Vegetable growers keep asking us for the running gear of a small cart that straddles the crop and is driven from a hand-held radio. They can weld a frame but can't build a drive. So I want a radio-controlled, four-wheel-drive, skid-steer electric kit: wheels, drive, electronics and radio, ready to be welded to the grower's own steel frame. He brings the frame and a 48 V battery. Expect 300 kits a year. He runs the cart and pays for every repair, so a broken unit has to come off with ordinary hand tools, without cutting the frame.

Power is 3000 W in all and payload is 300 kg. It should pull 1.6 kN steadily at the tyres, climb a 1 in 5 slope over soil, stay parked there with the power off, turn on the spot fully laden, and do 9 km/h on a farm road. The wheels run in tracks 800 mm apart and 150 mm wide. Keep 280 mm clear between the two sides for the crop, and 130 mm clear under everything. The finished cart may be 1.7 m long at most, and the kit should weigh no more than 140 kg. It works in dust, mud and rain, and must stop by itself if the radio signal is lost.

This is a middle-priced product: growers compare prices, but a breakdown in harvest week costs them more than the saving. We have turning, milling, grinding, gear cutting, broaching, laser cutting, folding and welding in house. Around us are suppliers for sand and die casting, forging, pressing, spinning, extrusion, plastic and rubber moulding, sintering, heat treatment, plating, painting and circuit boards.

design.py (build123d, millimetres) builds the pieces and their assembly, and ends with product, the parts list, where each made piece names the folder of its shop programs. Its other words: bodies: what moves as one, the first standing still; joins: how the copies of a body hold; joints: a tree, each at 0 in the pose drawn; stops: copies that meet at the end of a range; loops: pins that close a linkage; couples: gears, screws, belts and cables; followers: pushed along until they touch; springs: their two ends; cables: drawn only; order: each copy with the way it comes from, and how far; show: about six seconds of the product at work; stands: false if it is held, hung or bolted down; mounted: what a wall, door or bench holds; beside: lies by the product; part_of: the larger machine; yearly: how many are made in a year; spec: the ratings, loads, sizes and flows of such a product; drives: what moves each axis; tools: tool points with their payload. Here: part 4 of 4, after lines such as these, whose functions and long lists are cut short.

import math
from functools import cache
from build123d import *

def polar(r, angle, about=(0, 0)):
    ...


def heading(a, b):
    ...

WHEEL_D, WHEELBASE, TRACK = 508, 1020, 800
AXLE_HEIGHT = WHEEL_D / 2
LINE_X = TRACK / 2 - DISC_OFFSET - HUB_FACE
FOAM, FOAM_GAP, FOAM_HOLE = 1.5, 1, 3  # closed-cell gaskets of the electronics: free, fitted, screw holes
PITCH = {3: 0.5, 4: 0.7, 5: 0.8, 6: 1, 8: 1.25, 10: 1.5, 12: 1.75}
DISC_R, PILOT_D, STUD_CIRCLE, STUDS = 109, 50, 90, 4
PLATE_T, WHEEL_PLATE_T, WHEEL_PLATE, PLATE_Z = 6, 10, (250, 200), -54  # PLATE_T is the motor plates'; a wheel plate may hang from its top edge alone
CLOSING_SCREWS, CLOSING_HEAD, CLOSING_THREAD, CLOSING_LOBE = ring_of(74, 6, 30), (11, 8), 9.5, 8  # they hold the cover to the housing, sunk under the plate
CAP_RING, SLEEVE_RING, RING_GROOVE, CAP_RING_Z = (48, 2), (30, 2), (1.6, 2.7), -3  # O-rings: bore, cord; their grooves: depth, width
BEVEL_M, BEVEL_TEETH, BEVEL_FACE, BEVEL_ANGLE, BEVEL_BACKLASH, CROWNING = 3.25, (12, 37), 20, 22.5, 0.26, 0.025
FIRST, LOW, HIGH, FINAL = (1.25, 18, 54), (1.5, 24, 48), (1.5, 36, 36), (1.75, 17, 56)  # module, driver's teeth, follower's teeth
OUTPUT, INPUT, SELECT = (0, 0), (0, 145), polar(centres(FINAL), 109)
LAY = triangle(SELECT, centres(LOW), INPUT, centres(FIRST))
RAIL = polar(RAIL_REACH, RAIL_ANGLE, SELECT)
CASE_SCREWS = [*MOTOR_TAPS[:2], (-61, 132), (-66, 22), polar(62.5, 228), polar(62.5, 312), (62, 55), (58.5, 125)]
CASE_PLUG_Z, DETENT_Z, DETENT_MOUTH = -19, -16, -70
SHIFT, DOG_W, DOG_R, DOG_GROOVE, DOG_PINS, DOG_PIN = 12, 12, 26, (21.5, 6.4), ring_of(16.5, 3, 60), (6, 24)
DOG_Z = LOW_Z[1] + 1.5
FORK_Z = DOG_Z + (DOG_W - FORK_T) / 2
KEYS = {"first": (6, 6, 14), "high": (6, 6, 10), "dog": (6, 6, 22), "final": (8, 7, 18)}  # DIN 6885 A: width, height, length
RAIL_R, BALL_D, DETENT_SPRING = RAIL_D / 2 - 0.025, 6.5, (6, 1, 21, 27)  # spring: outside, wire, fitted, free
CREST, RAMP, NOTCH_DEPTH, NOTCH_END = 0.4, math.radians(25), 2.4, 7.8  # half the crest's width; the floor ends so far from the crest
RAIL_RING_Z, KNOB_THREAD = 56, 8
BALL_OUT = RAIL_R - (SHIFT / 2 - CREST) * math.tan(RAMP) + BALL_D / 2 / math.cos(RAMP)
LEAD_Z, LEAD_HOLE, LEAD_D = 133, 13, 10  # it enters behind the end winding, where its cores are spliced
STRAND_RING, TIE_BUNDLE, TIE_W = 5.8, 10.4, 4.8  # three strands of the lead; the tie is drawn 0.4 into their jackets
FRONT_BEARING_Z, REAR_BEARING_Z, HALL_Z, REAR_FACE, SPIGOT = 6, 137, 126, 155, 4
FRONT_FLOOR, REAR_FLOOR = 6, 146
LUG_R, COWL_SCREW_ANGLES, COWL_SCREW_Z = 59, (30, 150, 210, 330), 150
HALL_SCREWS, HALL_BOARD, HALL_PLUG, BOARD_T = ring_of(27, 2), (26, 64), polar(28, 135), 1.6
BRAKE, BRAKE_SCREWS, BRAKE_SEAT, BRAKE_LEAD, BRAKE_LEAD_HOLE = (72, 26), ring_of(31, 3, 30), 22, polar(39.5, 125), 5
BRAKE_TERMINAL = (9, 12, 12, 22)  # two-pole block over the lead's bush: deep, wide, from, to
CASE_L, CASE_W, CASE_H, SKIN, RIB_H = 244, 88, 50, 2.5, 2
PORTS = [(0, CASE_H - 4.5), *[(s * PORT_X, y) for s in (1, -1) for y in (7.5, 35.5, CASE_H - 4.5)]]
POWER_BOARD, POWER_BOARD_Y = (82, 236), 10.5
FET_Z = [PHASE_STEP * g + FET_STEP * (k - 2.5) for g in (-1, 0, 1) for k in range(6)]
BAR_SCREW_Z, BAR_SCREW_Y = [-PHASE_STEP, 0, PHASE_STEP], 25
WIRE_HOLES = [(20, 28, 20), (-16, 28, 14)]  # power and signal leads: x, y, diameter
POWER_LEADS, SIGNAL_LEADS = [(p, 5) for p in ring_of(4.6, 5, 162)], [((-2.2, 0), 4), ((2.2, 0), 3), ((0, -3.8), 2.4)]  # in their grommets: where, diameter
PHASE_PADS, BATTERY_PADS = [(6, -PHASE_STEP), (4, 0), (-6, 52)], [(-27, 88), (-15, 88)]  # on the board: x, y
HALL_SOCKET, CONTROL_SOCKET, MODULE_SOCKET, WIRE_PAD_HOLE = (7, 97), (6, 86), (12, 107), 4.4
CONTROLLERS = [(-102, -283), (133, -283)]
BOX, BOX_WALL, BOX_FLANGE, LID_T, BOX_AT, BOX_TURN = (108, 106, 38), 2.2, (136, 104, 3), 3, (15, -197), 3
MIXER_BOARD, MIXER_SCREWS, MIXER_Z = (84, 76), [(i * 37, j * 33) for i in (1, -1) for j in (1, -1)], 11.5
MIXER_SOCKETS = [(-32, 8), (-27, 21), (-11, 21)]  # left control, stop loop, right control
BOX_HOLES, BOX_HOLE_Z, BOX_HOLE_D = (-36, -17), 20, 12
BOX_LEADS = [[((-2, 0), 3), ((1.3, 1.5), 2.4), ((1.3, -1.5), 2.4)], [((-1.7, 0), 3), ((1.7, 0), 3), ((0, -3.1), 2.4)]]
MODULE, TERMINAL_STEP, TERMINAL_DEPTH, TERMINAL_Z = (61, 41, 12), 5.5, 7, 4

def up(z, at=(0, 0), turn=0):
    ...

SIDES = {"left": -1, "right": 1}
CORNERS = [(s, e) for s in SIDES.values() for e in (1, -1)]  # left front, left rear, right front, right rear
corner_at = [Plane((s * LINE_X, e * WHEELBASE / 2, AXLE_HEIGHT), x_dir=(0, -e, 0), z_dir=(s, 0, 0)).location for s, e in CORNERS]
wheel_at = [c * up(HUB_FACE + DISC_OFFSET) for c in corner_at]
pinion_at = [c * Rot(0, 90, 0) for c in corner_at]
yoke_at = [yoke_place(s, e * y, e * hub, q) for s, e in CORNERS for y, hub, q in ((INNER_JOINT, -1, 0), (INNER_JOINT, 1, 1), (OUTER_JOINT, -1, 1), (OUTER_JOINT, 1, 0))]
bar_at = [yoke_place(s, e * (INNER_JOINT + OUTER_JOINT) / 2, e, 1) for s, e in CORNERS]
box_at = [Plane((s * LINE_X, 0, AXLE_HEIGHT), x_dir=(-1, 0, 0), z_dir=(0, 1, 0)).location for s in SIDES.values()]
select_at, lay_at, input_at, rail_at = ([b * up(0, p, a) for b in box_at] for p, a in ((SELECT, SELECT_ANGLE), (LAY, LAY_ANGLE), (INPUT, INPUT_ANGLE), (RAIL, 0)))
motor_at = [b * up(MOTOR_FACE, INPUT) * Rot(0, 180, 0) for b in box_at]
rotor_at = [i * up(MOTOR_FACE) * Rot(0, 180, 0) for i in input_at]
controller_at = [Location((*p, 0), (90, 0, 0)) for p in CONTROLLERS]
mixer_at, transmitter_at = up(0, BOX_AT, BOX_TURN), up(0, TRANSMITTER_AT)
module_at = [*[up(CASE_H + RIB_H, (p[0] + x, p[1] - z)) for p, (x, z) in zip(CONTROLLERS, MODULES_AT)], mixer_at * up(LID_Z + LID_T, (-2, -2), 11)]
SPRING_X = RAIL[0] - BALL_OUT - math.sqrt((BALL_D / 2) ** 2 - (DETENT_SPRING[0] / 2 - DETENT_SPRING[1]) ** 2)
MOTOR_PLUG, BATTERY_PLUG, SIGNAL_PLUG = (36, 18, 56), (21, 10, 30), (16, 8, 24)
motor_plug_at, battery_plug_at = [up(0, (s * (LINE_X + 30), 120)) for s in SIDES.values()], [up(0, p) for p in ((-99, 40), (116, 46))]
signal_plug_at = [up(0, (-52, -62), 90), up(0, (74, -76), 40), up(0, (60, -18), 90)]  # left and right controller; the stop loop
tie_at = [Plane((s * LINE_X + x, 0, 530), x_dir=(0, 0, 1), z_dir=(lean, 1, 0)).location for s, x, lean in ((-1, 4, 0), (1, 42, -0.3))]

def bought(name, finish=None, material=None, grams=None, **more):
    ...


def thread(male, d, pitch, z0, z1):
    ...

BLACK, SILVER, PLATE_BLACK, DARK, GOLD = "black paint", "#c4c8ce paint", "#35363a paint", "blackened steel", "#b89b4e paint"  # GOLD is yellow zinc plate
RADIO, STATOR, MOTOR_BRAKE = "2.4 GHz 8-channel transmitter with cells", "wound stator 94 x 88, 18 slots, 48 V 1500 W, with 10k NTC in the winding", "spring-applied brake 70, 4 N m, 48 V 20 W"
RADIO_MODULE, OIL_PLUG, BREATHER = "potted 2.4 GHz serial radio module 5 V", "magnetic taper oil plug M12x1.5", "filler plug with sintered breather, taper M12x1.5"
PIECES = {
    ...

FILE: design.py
    **{name: bought("parallel key DIN 6885 A %g x %g x %g" % KEYS[size], "steel", "steel C45", round(math.prod(KEYS[size]) * 0.007, 1))
       for name, size in (("First wheel key", "first"), ("High pinion key", "high"), ("Dog key", "dog"), ("Final wheel key", "final"))},
    "Snap ring": bought("snap ring SW 20, clip for a shaft", DARK, "spring steel", 1, flexible=True),
    "Dog pin": bought("hardened dowel pin ISO 8734 A %g x %g, 60 HRC" % DOG_PIN, "steel", "hardened steel", 5.3),
    "Fork clip": bought("DIN6799 8"),
    "Fan clip": bought("DIN6799 8"),
    "Cap O-ring": bought("ORING %gx%g" % CAP_RING),
    "Sleeve O-ring": bought("ORING %gx%g" % SLEEVE_RING),
    "Rail O-ring": bought("ORING 7.4x1.5"),
    "Shift knob": bought("ball knob DIN 319 E with steel insert, 25 x M8", "black plastic", "bakelite", 10, threads=thread(False, KNOB_THREAD, PITCH[8], 2.5, 16)),
    "Detent ball": bought("BALL 6.5"),
    "Detent screw": bought("ISO4026 M8x8"),
    "Tie bolt": bought("motor tie bolt with socket head, 5 x 150, class 8.8", DARK, "steel", 24, threads=thread(True, 5, PITCH[5], -128, -150)),
    "Motor screw": bought("ISO4762 M6x20", DARK),
    "Stator core": bought(STATOR, "steel", "electrical steel M400-50A", 2170),
    "Stator winding": bought(STATOR, "copper", "copper", 1100),
    "Stator screw": bought("ISO4026 M5x12"),
    "Rotor": bought("permanent magnet rotor 55 x 92, 8 poles", "steel", "steel and NdFeB", 1180),
    "Hall board screw": bought("ISO7045 M3x8"),
    "Brake": bought(MOTOR_BRAKE, "zinc steel", "steel", 560),
    "Brake disc": bought(MOTOR_BRAKE, DARK, "steel", 80),
    "Brake screw": bought("ISO4762 M4x30"),
    "Cowl screw": bought("ISO7045 M4x10", "zinc steel"),
    "Lead grommet": bought("strain relief grommet for 10 mm cable", "black rubber", "rubber EPDM", 3),
    "End cap screw": bought("TAPPING 2.9x9.5", "zinc steel"),
    "Brake lead bush": bought("rubber sleeve 5.4 x 2 x 9", "black rubber", "silicone", 0.2),
    "Power grommet": bought("multi-hole cable grommet 20, for 5 x 5", "black rubber", "rubber EPDM", 2),
    "Signal grommet": bought("multi-hole cable grommet 14, for 4, 3 and 2.4", "black rubber", "rubber EPDM", 1),

    "Left box grommet": bought("multi-hole cable grommet 12, for 3 and 2 x 2.4", "black rubber", "rubber EPDM", 1),
    "Right box grommet": bought("multi-hole cable grommet 12, for 2 x 3 and 2.4", "black rubber", "rubber EPDM", 1),
    "MOSFET": bought("MOSFET IRFB4110 TO-220, 100 V 120 A", "black plastic", "epoxy and copper", 2),
    "Thermal pad": bought("insulating thermal pad 0.3 x 22 x 230", "grey rubber", "silicone", 3),
    "Tab bush": bought("insulating shoulder washer for TO-220, M3", "white plastic", "PPS-GF40", 0.05),
    "Clamp screw": bought("ISO7045 M3x10"),
    "Heat bar screw": bought("ISO7045 M4x10", "zinc steel"),
    "Light pipe": bought("headed light pipe 3 x 12", "clear", "PC", 0.15),
    "Lid screw": bought("TAPPING 2.9x13", "zinc steel"),
    "Mixer board screw": bought("TAPPING 2.9x9.5"),
    "Radio module": bought(RADIO_MODULE, "#3a3b40 plastic", "ABS", 38),
    "Module terminals": bought(RADIO_MODULE, "#d2a826 plastic", "PA6", 6),
    "Transmitter": bought(RADIO, "#c5ccd8 plastic", "ABS", 300),
    **{name: bought(RADIO, finish, "ABS", grams)
       for name, finish, grams in (("Gimbal", "black plastic", 12), ("Stick", "aluminium", 1), ("Trim knob", "black plastic", 1), ("Transmitter switch", "#4a4d55 plastic", 0.3),
                                   ("Display", "#9aa39c plastic", 2), ("Key strip", "#4f7397 plastic", 0.6), ("Strap plate", "#5d7690 plastic", 1.5))},
    "Cable tie": bought("cable tie 4.8 x 120", "white plastic", "PA6", 0.8),
    "Motor plug": bought("keyed plug and socket, 3 x 80 A and 8 signal pins", "white plastic", "PA6", 60),
    "Battery plug": bought("keyed battery plug XT90, 2 x 90 A", "black plastic", "PA6", 14),
    "Signal plug": bought("keyed plug and socket, 6 pins", "white plastic", "PA6", 5),
}


def of(k, *names):
    """The copies that belong to corner, side or controller k: a name, or (name, how many each has)."""
    return [f"{name}-{k * each + i + 1}" for name, each in ((n, 1) if isinstance(n, str) else n for n in names) for i in range(each)]


def one(k, name, each=1, which=0):
    return f"{name}-{k * each + which + 1}"


def rings(k, name, each=1, which=0):
    return [one(k, f"{name} {ring} ring", each, which) for ring in ("inner", "outer")]


def spot(place, *p):
    return [round(v, 3) for v in (place * Location(p)).position]


def way(place, *v):
    return [round(a - b, 6) for a, b in zip((place * Location(v)).position, place.position)]


def put(copies, place=None, toward=None, travel=None, **more):
    step = {"put": [copies] if isinstance(copies, str) else copies}
    return step | ({"from": way(place, *toward), "travel": travel} if toward else {}) | more


def group(name, *steps):
    return {"group": name, "steps": list(steps)}


UP, DOWN, OUT, IN = (0, 0, 1), (0, 0, -1), (1, 0, 0), (-1, 0, 0)
FLOOR, BOX_GROMMETS = Location(), of(0, "Left box grommet", "Right box grommet")
BODIES, JOINS, JOINTS, LOOPS, COUPLES, FOLLOWERS, STOPS, SPRINGS, DRIVES, ORDER = {"frame": []}, [], [], [], [], [], [], [], [], []


def join(kind, a, *others):
    JOINS.extend([a, b, kind] for b in others)


def corner_steps(k):
    c, p, pack = corner_at[k], pinion_at[k], of(k, "Ring gear", "Ring spacer")[::CORNERS[k][1]]
    taper = [[one(k, f"Pinion bearing {part}", 2, i) for part in ("cone", "cup")] for i in range(2)]
    return [
        group(f"axle {k}", put(one(k, "Axle")), put(one(k, "Thrust ring"), c, DOWN, 30), put(rings(k, "Inner axle bearing"), c, DOWN, 30),
              *[put(n, c, UP, 195) for n in (*pack, *of(k, "Mesh shim", "Bearing spacer"))], put(rings(k, "Outer axle bearing"), c, UP, 110)),
        group(f"pinion {k}", put(one(k, "Bevel pinion")), put(one(k, "Pinion shim"), p, UP, 140), put(taper[0], p, UP, 140), put(of(k, "Cone spacer", "Cup spacer"), p, UP, 130), put(taper[1], p, UP, 110),
              put(one(k, "Pinion lock nut"), p, UP, 90)),
        group(f"pinion cap {k}", put(one(k, "Pinion cap")), put(one(k, "Pinion seal"), p, UP, 20), put(one(k, "Cap O-ring"), p, DOWN, 20)),
        group(f"hub {k}", put(one(k, "Hub drum")), put(of(k, ("Wheel stud", STUDS)), c, DOWN, 85)),
        # The box is closed, set and filled without its plate, which comes last and can be welded to the frame by itself.
        group(f"wheel drive {k}", put(one(k, "Wheel housing")), put(f"@axle {k}", c, DOWN, 215), put(one(k, "Cover gasket"), c, DOWN, 30), put(one(k, "Housing cover"), c, DOWN, 30),
              put(of(k, ("Closing screw", len(CLOSING_SCREWS))), c, DOWN, 35),
              put(f"@pinion {k}", p, UP, 100), put(one(k, "Cap shim"), p, UP, 85), put(f"@pinion cap {k}", p, UP, 90), put(of(k, ("Cap bolt", 4)), p, UP, 30),
              put(one(k, "Hub seal"), c, UP, 90), put(one(k, "Sleeve O-ring"), c, UP, 90), put(one(k, "Seal sleeve"), c, UP, 90), put(one(k, "Dust shield"), c, UP, 115), put(of(k, ("Shield screw", 3)), c, UP, 50),
              put(f"@hub {k}", c, UP, 105), put(one(k, "Axle washer"), c, UP, 35), put(one(k, "Axle nut"), c, UP, 35),
              put(one(k, "Housing plug"), FLOOR, DOWN, 25), put(one(k, "Housing breather"), FLOOR, UP, 25),
              put(of(k, ("Plate bolt", 5)), c, UP, 75), put(of(k, ("Plate sleeve", 5)), c, DOWN, 50), put(one(k, "Wheel plate"), c, DOWN, 30),
              put(of(k, ("Cover screw", 6)), c, DOWN, 25), put(of(k, ("Plate nut", 5)), c, DOWN, 30)),
        # The rim halves are seam-welded to the disc all round the well; tube and tyre are levered over the flange, which the order gives as a straight move
        group(f"wheel {k}", put(one(k, "Wheel disc")), put(one(k, "Inner rim"), c, DOWN, 50), put(one(k, "Outer rim"), c, UP, 20),
              put(one(k, "Inner tube"), c, UP, 100), put(one(k, "Tyre"), c, UP, 120)),
    ]


def cardan_steps(k):
    def cups(i):
        return [put(one(4 * k + i, "Needle cup", 2, j), yoke_at[4 * k + i], side, 20) for j, side in enumerate((OUT, IN))]

    def joint(i):
        return group(f"joint {k}.{i}", put(one(k, "Yoke", 4, i)), put(one(k, "Cross", 2, i // 2), yoke_at[4 * k + i], DOWN, 30), *cups(i),
                     put(one(k, "Yoke", 4, i + 1), yoke_at[4 * k + i + 1], UP, 35), *cups(i + 1))
    return [joint(0), joint(2),
            group(f"cardan {k}", put(f"@joint {k}.0"), put(one(k, "Cardan bar"), bar_at[k], UP, 35), put(one(k, "Yoke screw", 3, 1), yoke_at[4 * k + 1], OUT, 15),
                  put(f"@joint {k}.2", bar_at[k], UP, 35), put(one(k, "Grease nipple"), yoke_at[4 * k + 2], OUT, 15))]


def motor_steps(k):
    m, r = motor_at[k], rotor_at[k]
    return [
        group(f"rotor {k}", put(one(k, "Rotor shaft")), put(one(k, "Rotor"), m, UP, 175), put(rings(k, "Front motor bearing"), m, DOWN, 25)),
        group(f"rear shield {k}", put(one(k, "Rear shield")), put(one(k, "Brake lead bush"), m, UP, 15),
              put(rings(k, "Rear motor bearing"), m, DOWN, 20), put(one(k, "Hall board"), m, DOWN, 15), put(of(k, ("Hall board screw", 2)), m, DOWN, 15)),
        group(f"motor {k}", put(one(k, "Motor body")), put(of(k, "Stator core", "Stator winding"), m, DOWN, 140), put(one(k, "Stator screw"), m, (0, -1, 0), 20),
              put(one(k, "Lead grommet"), m, (0, 1, 0), 20),
              put(one(k, "Front shield"), m, DOWN, 20), put(f"@rotor {k}", m, UP, 160), put(f"@rear shield {k}", m, UP, 85), put(of(k, ("Tie bolt", 4)), m, UP, 160),
              put(of(k, "Brake", "Brake disc"), m, UP, 55), put(of(k, ("Brake screw", 3)), m, UP, 45), put(one(k, "Fan"), m, UP, 25), put(one(k, "Fan clip"), r, (0, 0, 1), 15)),
    ]


def gearbox_steps(k):
    b, s, a = box_at[k], select_at[k], lay_at[k]
    journal = [rings(k, "Gear bearing", 6, i) for i in range(6)]
    output = [rings(k, "Output bearing", 2, i) for i in range(2)]
    snap = of(k, ("Snap ring", 3))
    return [
        group(f"output {k}", put(one(k, "Output shaft")), put(one(k, "Final wheel key"), b, OUT, 15), put(one(k, "Final wheel"), b, DOWN, 155), put(output[0], b, DOWN, 105), put(output[1], b, UP, 105)),
        group(f"input {k}", put(one(k, "Input shaft")), put(journal[0], b, DOWN, 55), put(journal[1], b, UP, 20)),
        group(f"lay {k}", put(one(k, "Lay shaft")), put(of(k, "First wheel key", "High pinion key"), a, OUT, 20), put(one(k, "First wheel"), b, DOWN, 35), put(one(k, "High pinion"), b, UP, 35),
              put(journal[2], b, DOWN, 20), put(journal[3], b, UP, 20)),
        group(f"dog {k}", put(one(k, "Dog ring")), put(of(k, ("Dog pin", 3)), b, UP, 25)),
        group(f"fork {k}", put(one(k, "Shift rail")), put(one(k, "Shift fork"), b, DOWN, 70), put(of(k, ("Fork clip", 2)), b, IN, 25), put(one(k, "Rail O-ring"), b, UP, 60)),
        group(f"selector {k}", put(one(k, "Selector shaft")), put(journal[4], b, DOWN, 20), put(one(k, "Low wheel"), b, UP, 70), put(snap[0], b, UP, 55), put(one(k, "Dog key"), s, OUT, 35),
              put(f"@dog {k}", b, UP, 65), put(snap[1], b, UP, 35), put(one(k, "High wheel"), b, UP, 35), put(snap[2], b, UP, 25), put(journal[5], b, UP, 20)),
        # Every press fit is made on the bench, with the shaft backed up; the finished shafts are meshed in a cradle and lowered into the case together.
        group(f"gear train {k}", put(f"@selector {k}"), *[put(f"@{name} {k}", b, (*polar(1, heading(*line)), 0), 60)
                                                         for name, line in (("lay", (SELECT, LAY)), ("input", (LAY, INPUT)), ("output", (SELECT, OUTPUT)), ("fork", (SELECT, RAIL)))]),
        group(f"gearbox {k}", put(one(k, "Gear case")), put(of(k, ("Case dowel", 2)), b, UP, 20), put(f"@gear train {k}", b, UP, 230),
              put(one(k, "Case gasket"), b, UP, 155), put(one(k, "Gear cover"), b, UP, 155),
              put(of(k, ("Case screw", len(CASE_SCREWS))), b, UP, 90), put(one(k, "Output seal", 2, 0), b, DOWN, 90), put(one(k, "Output seal", 2, 1), b, UP, 90), put(one(k, "Input seal"), b, DOWN, 40),
              put(one(k, "Detent ball"), b, IN, 50), put(one(k, "Detent spring"), b, IN, 45), put(one(k, "Detent screw"), b, IN, 25), put(one(k, "Shift knob"), b, UP, 25),
              put(one(k, "Drain plug"), b, (0, -1, 0), 25), put(one(k, "Breather plug"), b, (0, 1, 0), 25),
              *[step for i, side in enumerate((DOWN, UP)) for step in (put(one(k, "Motor plate", 2, i), b, side, 85), put(of(2 * k + i, ("Motor plate bolt", 4)), b, side, 30))],
              put(f"@motor {k}", b, DOWN, 45), put(of(k, ("Motor screw", 4)), b, DOWN, 30), put(one(k, "Fan cowl"), b, DOWN, 75),
              *[put(one(k, "Cowl screw", 4, i), motor_at[k], (*polar(1, angle), 0), 18) for i, angle in enumerate(COWL_SCREW_ANGLES)]),
    ]


def controller_steps(k):
    c, screws = controller_at[k], len(PORTS)
    return [
        # The MOSFETs are screwed to the bar before they are soldered, so that their legs carry no strain.
        group(f"power stage {k}", put(one(k, "Heat bar")), put(one(k, "Thermal pad"), c, IN, 20), *[put(of(k, (name, len(FET_Z))), c, IN, 20) for name in ("MOSFET", "Tab bush", "Clamp screw")],
              put(one(k, "Power board"), FLOOR, DOWN, 15)),
        group(f"wire end {k}", put(one(k, "Wire cap")), put(of(k, "Power grommet", "Signal grommet"), c, DOWN, 15)),
        group(f"controller {k}", put(one(k, "Controller case")), put(f"@power stage {k}", c, DOWN, 250), put(of(k, ("Heat bar screw", len(BAR_SCREW_Z))), c, OUT, 18),
              put(one(2 * k, "End gasket"), c, UP, 20), put(one(k, "Blind cap"), c, UP, 20), put(of(2 * k, ("End cap screw", screws)), c, UP, 30),
              put(one(2 * k + 1, "End gasket"), c, DOWN, 20), put(f"@wire end {k}", c, DOWN, 20), put(of(2 * k + 1, ("End cap screw", screws)), c, DOWN, 30),
              put(one(k, "Light pipe"), FLOOR, UP, 20), put(of(k, "Radio module", "Module terminals"), FLOOR, UP, 15)),
    ]


def hinge(name, place, axis=(0, 1, 0), **more):
    JOINTS.append({"name": name, "type": "hinge", "on": "frame", "moves": name, "at": spot(place, 0, 0, 0), "axis": list(axis), **more})


def couple(follows, drive, ratio, a, b):
    COUPLES.append({"follows": follows, "drive": drive, "ratio": ratio, "between": [a, b]})


MOTOR_TORQUE, MOTOR_RPM, EFFICIENCY, PAYLOAD = 4.5, 3200, 0.85, 300
LOW_RATIO = math.prod(p[2] / p[1] for p in (FIRST, LOW, FINAL)) * BEVEL_TEETH[1] / BEVEL_TEETH[0]
WHEEL_TORQUE, WHEEL_LOAD, GRIP = round(MOTOR_TORQUE * LOW_RATIO * EFFICIENCY), 1300, 0.6  # N m a side; N, a quarter of the laden cart; tyre on soil

for k, (side, s) in enumerate(SIDES.items()):
    line, selector, lay, input_body, rotor_body = (f"{side} {name}" for name in ("shaft line", "selector shaft", "lay shaft", "input shaft", "rotor"))
    journals = [rings(k, "Gear bearing", 6, i) for i in range(6)]
    BODIES |= {
        line: of(k, "Output shaft", "Final wheel", "Final wheel key", ("Output bearing inner ring", 2), ("Yoke", 8), ("Cross", 4), ("Needle cup", 16), ("Cardan bar", 2), ("Yoke screw", 6),
                 ("Grease nipple", 2), ("Bevel pinion", 2), ("Pinion shim", 2), ("Pinion bearing cone", 4), ("Cone spacer", 2), ("Pinion lock nut", 2)),
        selector: [*of(k, "Selector shaft", "Dog key", ("Snap ring", 3)), journals[4][0], journals[5][0]],
        lay: [*of(k, "Lay shaft", "First wheel", "High pinion", "First wheel key", "High pinion key"), journals[2][0], journals[3][0]],
        rotor_body: [*of(k, "Rotor shaft", "Rotor", "Brake disc", "Fan", "Fan clip", "Front motor bearing inner ring", "Rear motor bearing inner ring")],
        input_body: [one(k, "Input shaft"), journals[0][0], journals[1][0]],
        f"{side} low wheel": of(k, "Low wheel"), f"{side} high wheel": of(k, "High wheel"), f"{side} dog": of(k, "Dog ring", ("Dog pin", 3)),
        f"{side} shift": of(k, "Shift rail", "Shift fork", ("Fork clip", 2), "Rail O-ring", "Shift knob"), f"{side} detent": of(k, "Detent ball"),
    }
    for n, end in ((2 * k, "front"), (2 * k + 1, "rear")):
        BODIES[f"{side} {end} wheel"] = of(n, "Axle", "Ring gear", "Ring spacer", "Mesh shim", "Bearing spacer", "Thrust ring", "Inner axle bearing inner ring", "Outer axle bearing inner ring", "Seal sleeve",
                                           "Sleeve O-ring", "Hub drum", ("Wheel stud", STUDS), "Axle washer", "Axle nut", "Wheel disc", "Inner rim", "Outer rim", "Inner tube", "Tyre", ("Wheel nut", STUDS))
        hinge(f"{side} {end} wheel", corner_at[n], (-1, 0, 0))
        join("weld", one(n, "Wheel disc"), *of(n, "Inner rim", "Outer rim"))
        join("press", one(n, "Axle"), *of(n, "Inner axle bearing inner ring", "Outer axle bearing inner ring"))
        join("press", one(n, "Wheel housing"), *of(n, "Outer axle bearing outer ring", "Hub seal"))
        join("press", one(n, "Bevel pinion"), *of(n, ("Pinion bearing cone", 2)))
        join("press", one(n, "Pinion cap"), one(n, "Pinion seal"))
        join("press", one(n, "Tyre"), *of(n, "Inner rim", "Outer rim"))  # the tube's air holds the beads on their seats
        for y in range(4 * n, 4 * n + 4):
            join("stake", one(y, "Yoke"), *of(y, ("Needle cup", 2)))
    for name, place in ((line, box_at), (selector, select_at), (f"{side} low wheel", select_at), (f"{side} high wheel", select_at), (lay, lay_at), (input_body, input_at), (rotor_body, input_at)):
        hinge(name, place[k])
    JOINTS += [
        {"name": f"{side} shift", "type": "slide", "on": "frame", "moves": f"{side} shift", "at": spot(rail_at[k], 0, 0, FORK_Z), "axis": [0, 1, 0], "range": [0, SHIFT],
         "holds_by": of(k, "Detent ball", "Shift rail")},
        {"name": f"{side} dog", "type": "slide", "on": selector, "moves": f"{side} dog", "at": spot(select_at[k], 0, 0, DOG_Z), "axis": [0, 1, 0], "range": [0, SHIFT]},
        {"name": f"{side} detent", "type": "slide", "on": "frame", "moves": f"{side} detent", "at": spot(rail_at[k], -BALL_OUT, 0, DETENT_Z), "axis": way(box_at[k], *IN), "range": [0, NOTCH_DEPTH]},
    ]
    couple(line, f"{side} rear wheel", s * BEVEL_TEETH[1] / BEVEL_TEETH[0], one(2 * k + 1, "Bevel pinion"), one(2 * k + 1, "Ring gear"))
    couple(f"{side} front wheel", line, s * BEVEL_TEETH[0] / BEVEL_TEETH[1], one(2 * k, "Ring gear"), one(2 * k, "Bevel pinion"))
    couple(selector, line, -FINAL[2] / FINAL[1], *of(k, "Selector shaft", "Final wheel"))
    # The couples are those of low gear. With the rail drawn out, the pins drive the high wheel instead, at twice the speed
    couple(f"{side} low wheel", selector, 1, one(k, "Low wheel"), one(k, "Dog pin", 3))
    couple(lay, f"{side} low wheel", -LOW[2] / LOW[1], *of(k, "Lay shaft", "Low wheel"))
    couple(f"{side} high wheel", lay, -HIGH[1] / HIGH[2], *of(k, "High wheel", "High pinion"))
    couple(input_body, lay, -FIRST[2] / FIRST[1], *of(k, "Input shaft", "First wheel"))
    couple(rotor_body, input_body, 1, *of(k, "Rotor shaft", "Input shaft"))
    LOOPS.append({"between": [f"{side} shift", f"{side} dog"], "at": spot(select_at[k], 0, 0, DOG_Z + DOG_W / 2), "axis": [0, 1, 0]})
    FOLLOWERS.append({"joint": f"{side} detent", "between": of(k, "Detent ball", "Shift rail"), "toward": -1})
    STOPS += [{"joint": f"{side} shift", "at": 0, "between": of(k, "Shift rail", "Gear case")}, {"joint": f"{side} shift", "at": SHIFT, "between": [one(k, "Fork clip", 2, 1), one(k, "Gear cover")]}]
    SPRINGS.append({"copy": one(k, "Detent spring"), "from": ["frame", spot(box_at[k], SPRING_X - DETENT_SPRING[2], RAIL[1], DETENT_Z)], "to": [f"{side} detent", spot(box_at[k], SPRING_X, RAIL[1], DETENT_Z)]})
    # One motor drives both wheels of a side: the ratings are their sum, in low gear.
    DRIVES.append({"joint": f"{side} rear wheel", "by": of(k, "Stator core", "Rotor"), "rated": WHEEL_TORQUE, "peak": round(1.6 * WHEEL_TORQUE), "speed": round(6 * MOTOR_RPM / LOW_RATIO), "brake": True})
    for shaft, pair in (("Input shaft", journals[:2]), ("Lay shaft", journals[2:4]), ("Selector shaft", journals[4:])):
        join("press", one(k, shaft), pair[0][0], pair[1][0])
    join("press", one(k, "Output shaft"), *of(k, "Final wheel", ("Output bearing inner ring", 2)))
    join("press", one(k, "Lay shaft"), *of(k, "First wheel", "High pinion"))
    join("press", one(k, "Dog ring"), *of(k, ("Dog pin", 3)))
    join("snap", one(k, "Selector shaft"), *of(k, ("Snap ring", 3)))
    join("press", one(k, "Shift rail"), one(k, "Shift fork"))
    join("snap", one(k, "Shift rail"), *of(k, ("Fork clip", 2)))
    join("press", one(k, "Gear case"), *of(k, ("Case dowel", 2), "Input seal"), one(k, "Output seal", 2, 0))
    join("press", one(k, "Gear cover"), one(k, "Output seal", 2, 1))
    join("press", one(k, "Motor body"), *of(k, "Stator core", "Lead grommet"))  # the stator is shrunk in with 0.15, of which 0.08 is drawn
    join("press", one(k, "Rotor shaft"), *of(k, "Rotor", "Front motor bearing inner ring", "Rear motor bearing inner ring"))
    join("press", one(k, "Front shield"), one(k, "Front motor bearing outer ring"))
    join("snap", one(k, "Rotor shaft"), one(k, "Fan clip"))
    join("solder", one(k, "Power board"), *of(k, ("MOSFET", len(FET_Z))))
    join("snap", one(k, "Wire cap"), *of(k, "Power grommet", "Signal grommet"))
    join("press", one(k, "Rear shield"), one(k, "Brake lead bush"))
    join("glue", one(k, "Controller case"), *of(k, "Light pipe", "Radio module"))  # silicone, and foam tape under the module
    ORDER += [*motor_steps(k), *gearbox_steps(k), *[step for n in (2 * k, 2 * k + 1) for step in (*cardan_steps(n), *corner_steps(n))], *controller_steps(k)]
join("snap", "Mixer box-1", *BOX_GROMMETS)
join("glue", "Mixer lid-1", "Radio module-3")

ORDER += [put("@gearbox 0"), put("@gearbox 1", FLOOR, UP, 400)]
for n, (s, e) in enumerate(CORNERS):
    ORDER += [put(f"@cardan {n}", FLOOR, (0, e, 0), 140), put(one(n, "Yoke screw", 3, 0), yoke_at[4 * n], OUT, 15),
              put(f"@wheel drive {n}", FLOOR, (0, e, 0), 60), put(one(n, "Yoke screw", 3, 2), yoke_at[4 * n + 3], OUT, 15),
              put(f"@wheel {n}", corner_at[n], UP, 110), put(of(n, ("Wheel nut", STUDS)), corner_at[n], UP, 80)]
TRANSMITTER_COPIES = of(0, "Transmitter", ("Gimbal", 2), ("Stick", 2), ("Trim knob", 2), ("Transmitter switch", 3), "Display", ("Key strip", 2), "Strap plate")
PLUG_COPIES = of(0, ("Motor plug", 2), ("Battery plug", 2), ("Signal plug", 3))
ORDER += [
    group("mixer", put("Mixer box-1"), put(BOX_GROMMETS, mixer_at, (0, 1, 0), 15), put("Mixer board-1", FLOOR, UP, 45), put(of(0, ("Mixer board screw", 4)), FLOOR, UP, 45),
          put("Lid gasket-1", FLOOR, UP, 10), put("Mixer lid-1", FLOOR, UP, 10), put(of(0, ("Lid screw", 6)), FLOOR, UP, 20), put(of(2, "Radio module", "Module terminals"), FLOOR, UP, 15)),
    *[put(name, FLOOR, UP, 80) for name in ("@controller 0", "@controller 1", "@mixer")], put(TRANSMITTER_COPIES, FLOOR, UP, 80), put(PLUG_COPIES, FLOOR, UP, 30),
    put(of(0, ("Cable tie", 2)), in_place="tied"),
]


def on(place, *p):
    """A point of a place, with its direction there if six numbers are given."""
    return (*spot(place, *p[:3]), *(way(place, *p[3:]) if p[3:] else ()))


def cable(d, colour, *points):
    through = []
    for k, p in enumerate(points):
        legs = [] if p[3:] else [Vector(p) - Vector(points[k - 1][:3]), Vector(points[k + 1][:3]) - Vector(p)]
        along = sum((leg / leg.length**2 for leg in legs), Vector(p[3:] or (0, 0, 0)))  # the arc through a point and its neighbours
        through.append(["frame", [round(v, 2) for v in p[:3]], [round(v, 3) for v in along.normalized()]])
    CABLES.append({"d": d, "finish": f"{colour} rubber", "through": through})


CABLES = []
ORANGE, RED, GREEN, BLUE, YELLOW = "#f26a1b", "#a3202c", "#2e9c7f", "#5a86b8", "#d8c23e"
LAST_TERMINAL = (4.5 * TERMINAL_STEP, -MODULE[1] / 2 - TERMINAL_DEPTH, TERMINAL_Z)  # the modules' leads
ON_BOARD, POWER_D, PHASE_FAN = POWER_BOARD_Y + BOARD_T, POWER_LEADS[0][1], 7
# The motor's lead lies coiled over it: from the motor's axis, across, along and high. A number stands for that strand in the tie.
COILS = [[(0, -139, 517), (0, -70, 524), 0, (-29, 71, 506), (-28, 113, 511), (1, 139, 538), (34, 113, 563), (38, 82, 566), -1,
          (-15, -57, 547), (-16, -117, 548), (22, -144, 534), (63, -114, 516), (65, -88, 513), 2, (-6, 70, 500), (-32, 140, 465)],
         [(8, -137, 518), (38, -70, 524), 0, (28, 51, 518), (44, 107, 520), (30, 148, 546), (-19, 132, 582), (-27, 71, 575), -1,
          (41, -60, 546), (63, -120, 546), (107, -129, 530), (132, -87, 513), (127, -67, 510), 2, (27, 50, 503), (-24, 98, 486), (-23, 149, 459)]]
FLOOR_RUNS = [[(-134, -105, 16), (-160, -45, 8), (-190, 10, 6), (-262, 45, 7)], [(108, -105, 20), (102, -50, 10), (140, 2, 6), (250, 40, 7)]]
for k, s in enumerate(SIDES.values()):
    m, board, plug, (cx, cy) = motor_at[k], up(ON_BOARD, CONTROLLERS[k]), motor_plug_at[k], CONTROLLERS[k]
    coil = [on(tie_at[k], *polar(STRAND_RING, 180 + 180 * (p < 0) - 60 * (p - 1) * (p >= 0)), 0, 0, 0, -1 if p < 0 else 1) if isinstance(p, int) else (s * LINE_X + p[0], *p[1:]) for p in COILS[k]]
    cable(LEAD_D, ORANGE, on(m, 0, 43, LEAD_Z, 0, 1, 0), on(m, 0, 70, LEAD_Z, 0, 1, 0), *coil, *[(s * (LINE_X + x), y, z) for x, y, z in ((46, 186, 360), (50, 206, 200), (34, 202, 56))],
          on(plug, 0, MOTOR_PLUG[2] / 2, MOTOR_PLUG[1] / 2, 0, -1, 0))
    # The Hall lead lies once round the rear shield's hub, long enough to be plugged with the shield drawn off; the brake's lead is threaded out to its terminals.
    cable(2, "white", on(m, 3, 43, LEAD_Z, 1, -0.3, 0), *[on(m, *polar(39, a), LEAD_Z) for a in range(45, -181, -45)], on(m, *polar(34, 155), HALL_Z + 15), on(m, *HALL_PLUG, HALL_Z + 6, 0, 0, -1))
    cable(2, RED, on(m, -3, 43, LEAD_Z + 2, -1, -0.3, 0), on(m, *polar(41, 115), LEAD_Z + 4), on(m, *BRAKE_LEAD, REAR_FLOOR, 0, 0, 1), on(m, *BRAKE_LEAD, REAR_FACE + BRAKE_TERMINAL[2], 0, 0, 1))
    (px, pz, _), (sx, sz, _) = WIRE_HOLES

    def through_cap(x, z):
        return [(cx + x, cy + CASE_L / 2 + FOAM_GAP + y, z, 0, 1, 0) for y in (-4, 6)]

    for i, (colour, pad) in enumerate(zip((GREEN, BLUE, YELLOW), PHASE_PADS)):
        x, z = POWER_LEADS[-i][0]
        rise = [on(board, *pad, 0, 0, 0, 1), on(board, pad[0] + (-2, -3, 0)[i], pad[1] + 27 - i, 26 - i, -0.1, 1, 0), *[on(board, -16, 66, 26, -0.1, 1, 0)] * (i == 0)]
        cable(POWER_D, colour, *rise, *through_cap(x - px, pz + z), *[(a + 5.5 * (i - 1), b + 4 * s * (1 - i) * (n > 1), c) for n, (a, b, c) in enumerate(FLOOR_RUNS[k])],
              on(plug, PHASE_FAN * (i - 1), -MOTOR_PLUG[2] / 2, 6, 0, 1, 0))
    for i, (colour, pad) in enumerate(zip((RED, "black"), BATTERY_PADS)):
        x, z = POWER_LEADS[1 + i][0]
        end = on(battery_plug_at[k], 8 * i - 4, -BATTERY_PLUG[2] / 2, BATTERY_PLUG[1] / 2, 0, 1, 0)
        cable(POWER_D, colour, on(board, *pad, 0, 0, 0.6, 1), *through_cap(x - px, pz + z), (end[0] - 2, -100, 9 if s < 0 else 8), (end[0], -25, 8 if s < 0 else 18), end)
    cable(4, "black", on(board, *HALL_SOCKET, 7, 0, 0.9, 1), *through_cap(-SIGNAL_LEADS[0][0][0] - sx, sz), *[[(-84, -100, 20), (-100, -35, 17), (-160, 12, 12), (-250, 52, 13)], [(152, -95, 14), (160, -25, 8), (200, 12, 12), (262, 42, 14)]][k],
          on(plug, 0, -MOTOR_PLUG[2] / 2, 13, 0, 1, 0))
    cable(3, "grey", on(board, *CONTROL_SOCKET, 7, 0, 0.3, 1), *through_cap(-SIGNAL_LEADS[1][0][0] - sx, sz), *[[(-89, -100, 10)], [(142, -124, 16), (118, -108, 3), (95, -100, 3)]][k],
          on(signal_plug_at[k], 0, -s * SIGNAL_PLUG[2] / 2, 4, 0, s, 0))
    (x, z), d = SIGNAL_LEADS[2]
    beside, terminal = cx + CASE_W / 2 + 6, on(module_at[k], *LAST_TERMINAL, 0, 1, 0)
    cable(d, "grey", on(board, *MODULE_SOCKET, 7, 0.3, 0.7, 1), *through_cap(-x - sx, sz + z), (cx + 33, cy + CASE_L / 2 + 22, 17, 1, 0, -0.3), (beside, cy + CASE_L / 2, 11, 0, -1, 0),
          (beside, terminal[1] + 10, 12, 0, -1, 0.1), (beside, terminal[1] - 20, 42, 0, 0, 1), ((beside + terminal[0]) / 2, terminal[1] - 15, 59), terminal)
MIXER_LEADS = [("grey", 0, 0, 0, [(-27, -112, 11), (-23, -78, 4)], on(signal_plug_at[0], 0, -12, 4, 0, 1, 0)),
               *[(colour, 0, 1 + (i < 0), 1, [(-21 + 1.3 * i, -95, 16), (-6 + i, -44 - i, 8), (22, -20 - 1.3 * i, 5)], on(signal_plug_at[2], -2 * i, 12, 4, 0, -1, 0)) for colour, i in ((RED, 1), ("black", -1))],
               *[(colour, 1, int(i > 0), 2, [(-4 + 1.7 * i, -98, 14), (14 + i, -56 - 1.3 * i, 8), (44, -48 - 1.7 * i, 5)], on(signal_plug_at[1], -2 * i, 12, 4, 0, -1, 0)) for colour, i in (("#d9772b", -1), ("#d1a53c", 1))]]
for colour, hole, lead, socket, run, end in MIXER_LEADS:
    (x, z), d = BOX_LEADS[hole][lead]
    cable(d, colour, on(mixer_at, MIXER_SOCKETS[socket][0] + x + z, MIXER_SOCKETS[socket][1], MIXER_Z + BOARD_T + 7, 0, 1, 0.4),
          *[on(mixer_at, BOX_HOLES[hole] + x, BOX[1] / 2 + y, BOX_HOLE_Z + z, 0, 1, 0) for y in (-6, 4)], *run, end)
(x, z), d = BOX_LEADS[1][2]
cable(d, "white", on(mixer_at, 0, 0, MIXER_Z + BOARD_T + 7, 0, 0.3, 1), on(mixer_at, -8, 20, 30), *[on(mixer_at, BOX_HOLES[1] + x, BOX[1] / 2 + y, BOX_HOLE_Z - z, 0, 1, 0) for y in (-6, 4)],
      *[on(mixer_at, *p) for p in ((-4, 68, 25, 1, 0, 0), (44, 60, 14), (58, 40, 10, 0, -1, 0), (58, -14, 12, 0, -1, 0.1), (58, -38, 36, 0, 0, 1), (42, -40, 48))], on(module_at[2], *LAST_TERMINAL, 0, 1, 0))

product = {
    "name": "RC four-wheel electric drive kit, 3000 W",
    "yearly": 300,
    "part_of": "radio-controlled farm cart",
    "stands": False,
    # The buyer's frame holds these: the plates by welds, the controllers by the feet of their caps; the mixer is screwed on by its flanges. The frame is not drawn
    "mounted": of(0, ("Wheel plate", 4), ("Motor plate", 4), ("Controller case", 2)),
    "beside": TRANSMITTER_COPIES,
    "tools": [{"on": "Motor plate-1", "at": [0, 0, AXLE_HEIGHT + WHEEL_PLATE[1] / 2], "payload_kg": PAYLOAD}],
    "pieces": PIECES, "bodies": BODIES, "joins": JOINS, "joints": JOINTS, "loops": LOOPS, "couples": COUPLES, "followers": FOLLOWERS, "stops": STOPS, "springs": SPRINGS, "drives": DRIVES,
    # Supply: 48 V from the buyer's battery, through a main fuse and a contactor that are still to be added, 37 A (60 A peak) into each battery plug, in 6 mm2 leads, and through two 30 A fuses on each power board.
    # Stop loop: 48 V, 1.2 A through a latching stop button, also still to be added, into signal plug 3, with a slow-blow 2 A fuse on the mixer board. That board makes 5 V, 0.3 A for its processor and the receiver,
    #   and passes the 48 V on in the two control leads, where it feeds the gate drivers (12 V, 0.1 A), the logic (5 V, 0.05 A) and the brakes: the button cuts all of them.
    # Each motor: a bridge of 18 MOSFETs on its power board, by the green, blue and yellow leads, the motor plug and the orange lead (3 x 4 mm2 and 8 thin cores). Its fan sits on its shaft.
    #   The shunts lie between the bus capacitors and the bridge and read the phase current, which is held to 60 A; thermistors in the winding and at the MOSFETs turn it down when hot.
    # Each motor's three Hall sensors and thermistor (5 V) and its brake (48 V, 0.4 A, switched by a logic-level MOSFET): the black lead, the motor plug, the orange lead, and two leads in the motor.
    # Throttle (pulse width), reverse, brake and speed signals: the control leads, and four optocouplers on each power board. Their return core touches no bridge, so no motor current can take it.
    # Radio modules (5 V, 0.05 A, serial), each by a lead from its terminals: the mixer's is the receiver, and the controllers' are for set-up and telemetry.
    "cables": CABLES,
    "order": ORDER,
    "show": [{"move": {"left rear wheel": 360, "right rear wheel": 360}, "seconds": 2, "steady": True},
             {"move": {"left rear wheel": 180, "right rear wheel": 540}, "seconds": 1.5},
             {"move": {"left rear wheel": 0, "right rear wheel": 0}, "seconds": 2.5}],
    "spec": {"grams": 128000, "volts": 48, "watts": 3000,
             "loads": [{"on": "Hub drum-1", "newtons": WHEEL_LOAD, "way": [0, 0, 1], "at": spot(wheel_at[0], 0, 0, 0)},
                       {"on": "Outer rim-1", "newtons": round(GRIP * WHEEL_LOAD), "way": [1, 0, 0], "at": [-TRACK / 2, WHEELBASE / 2, 0]},  # skidding round
                       {"joint": "left rear wheel", "newton_metres": WHEEL_TORQUE}]},
}
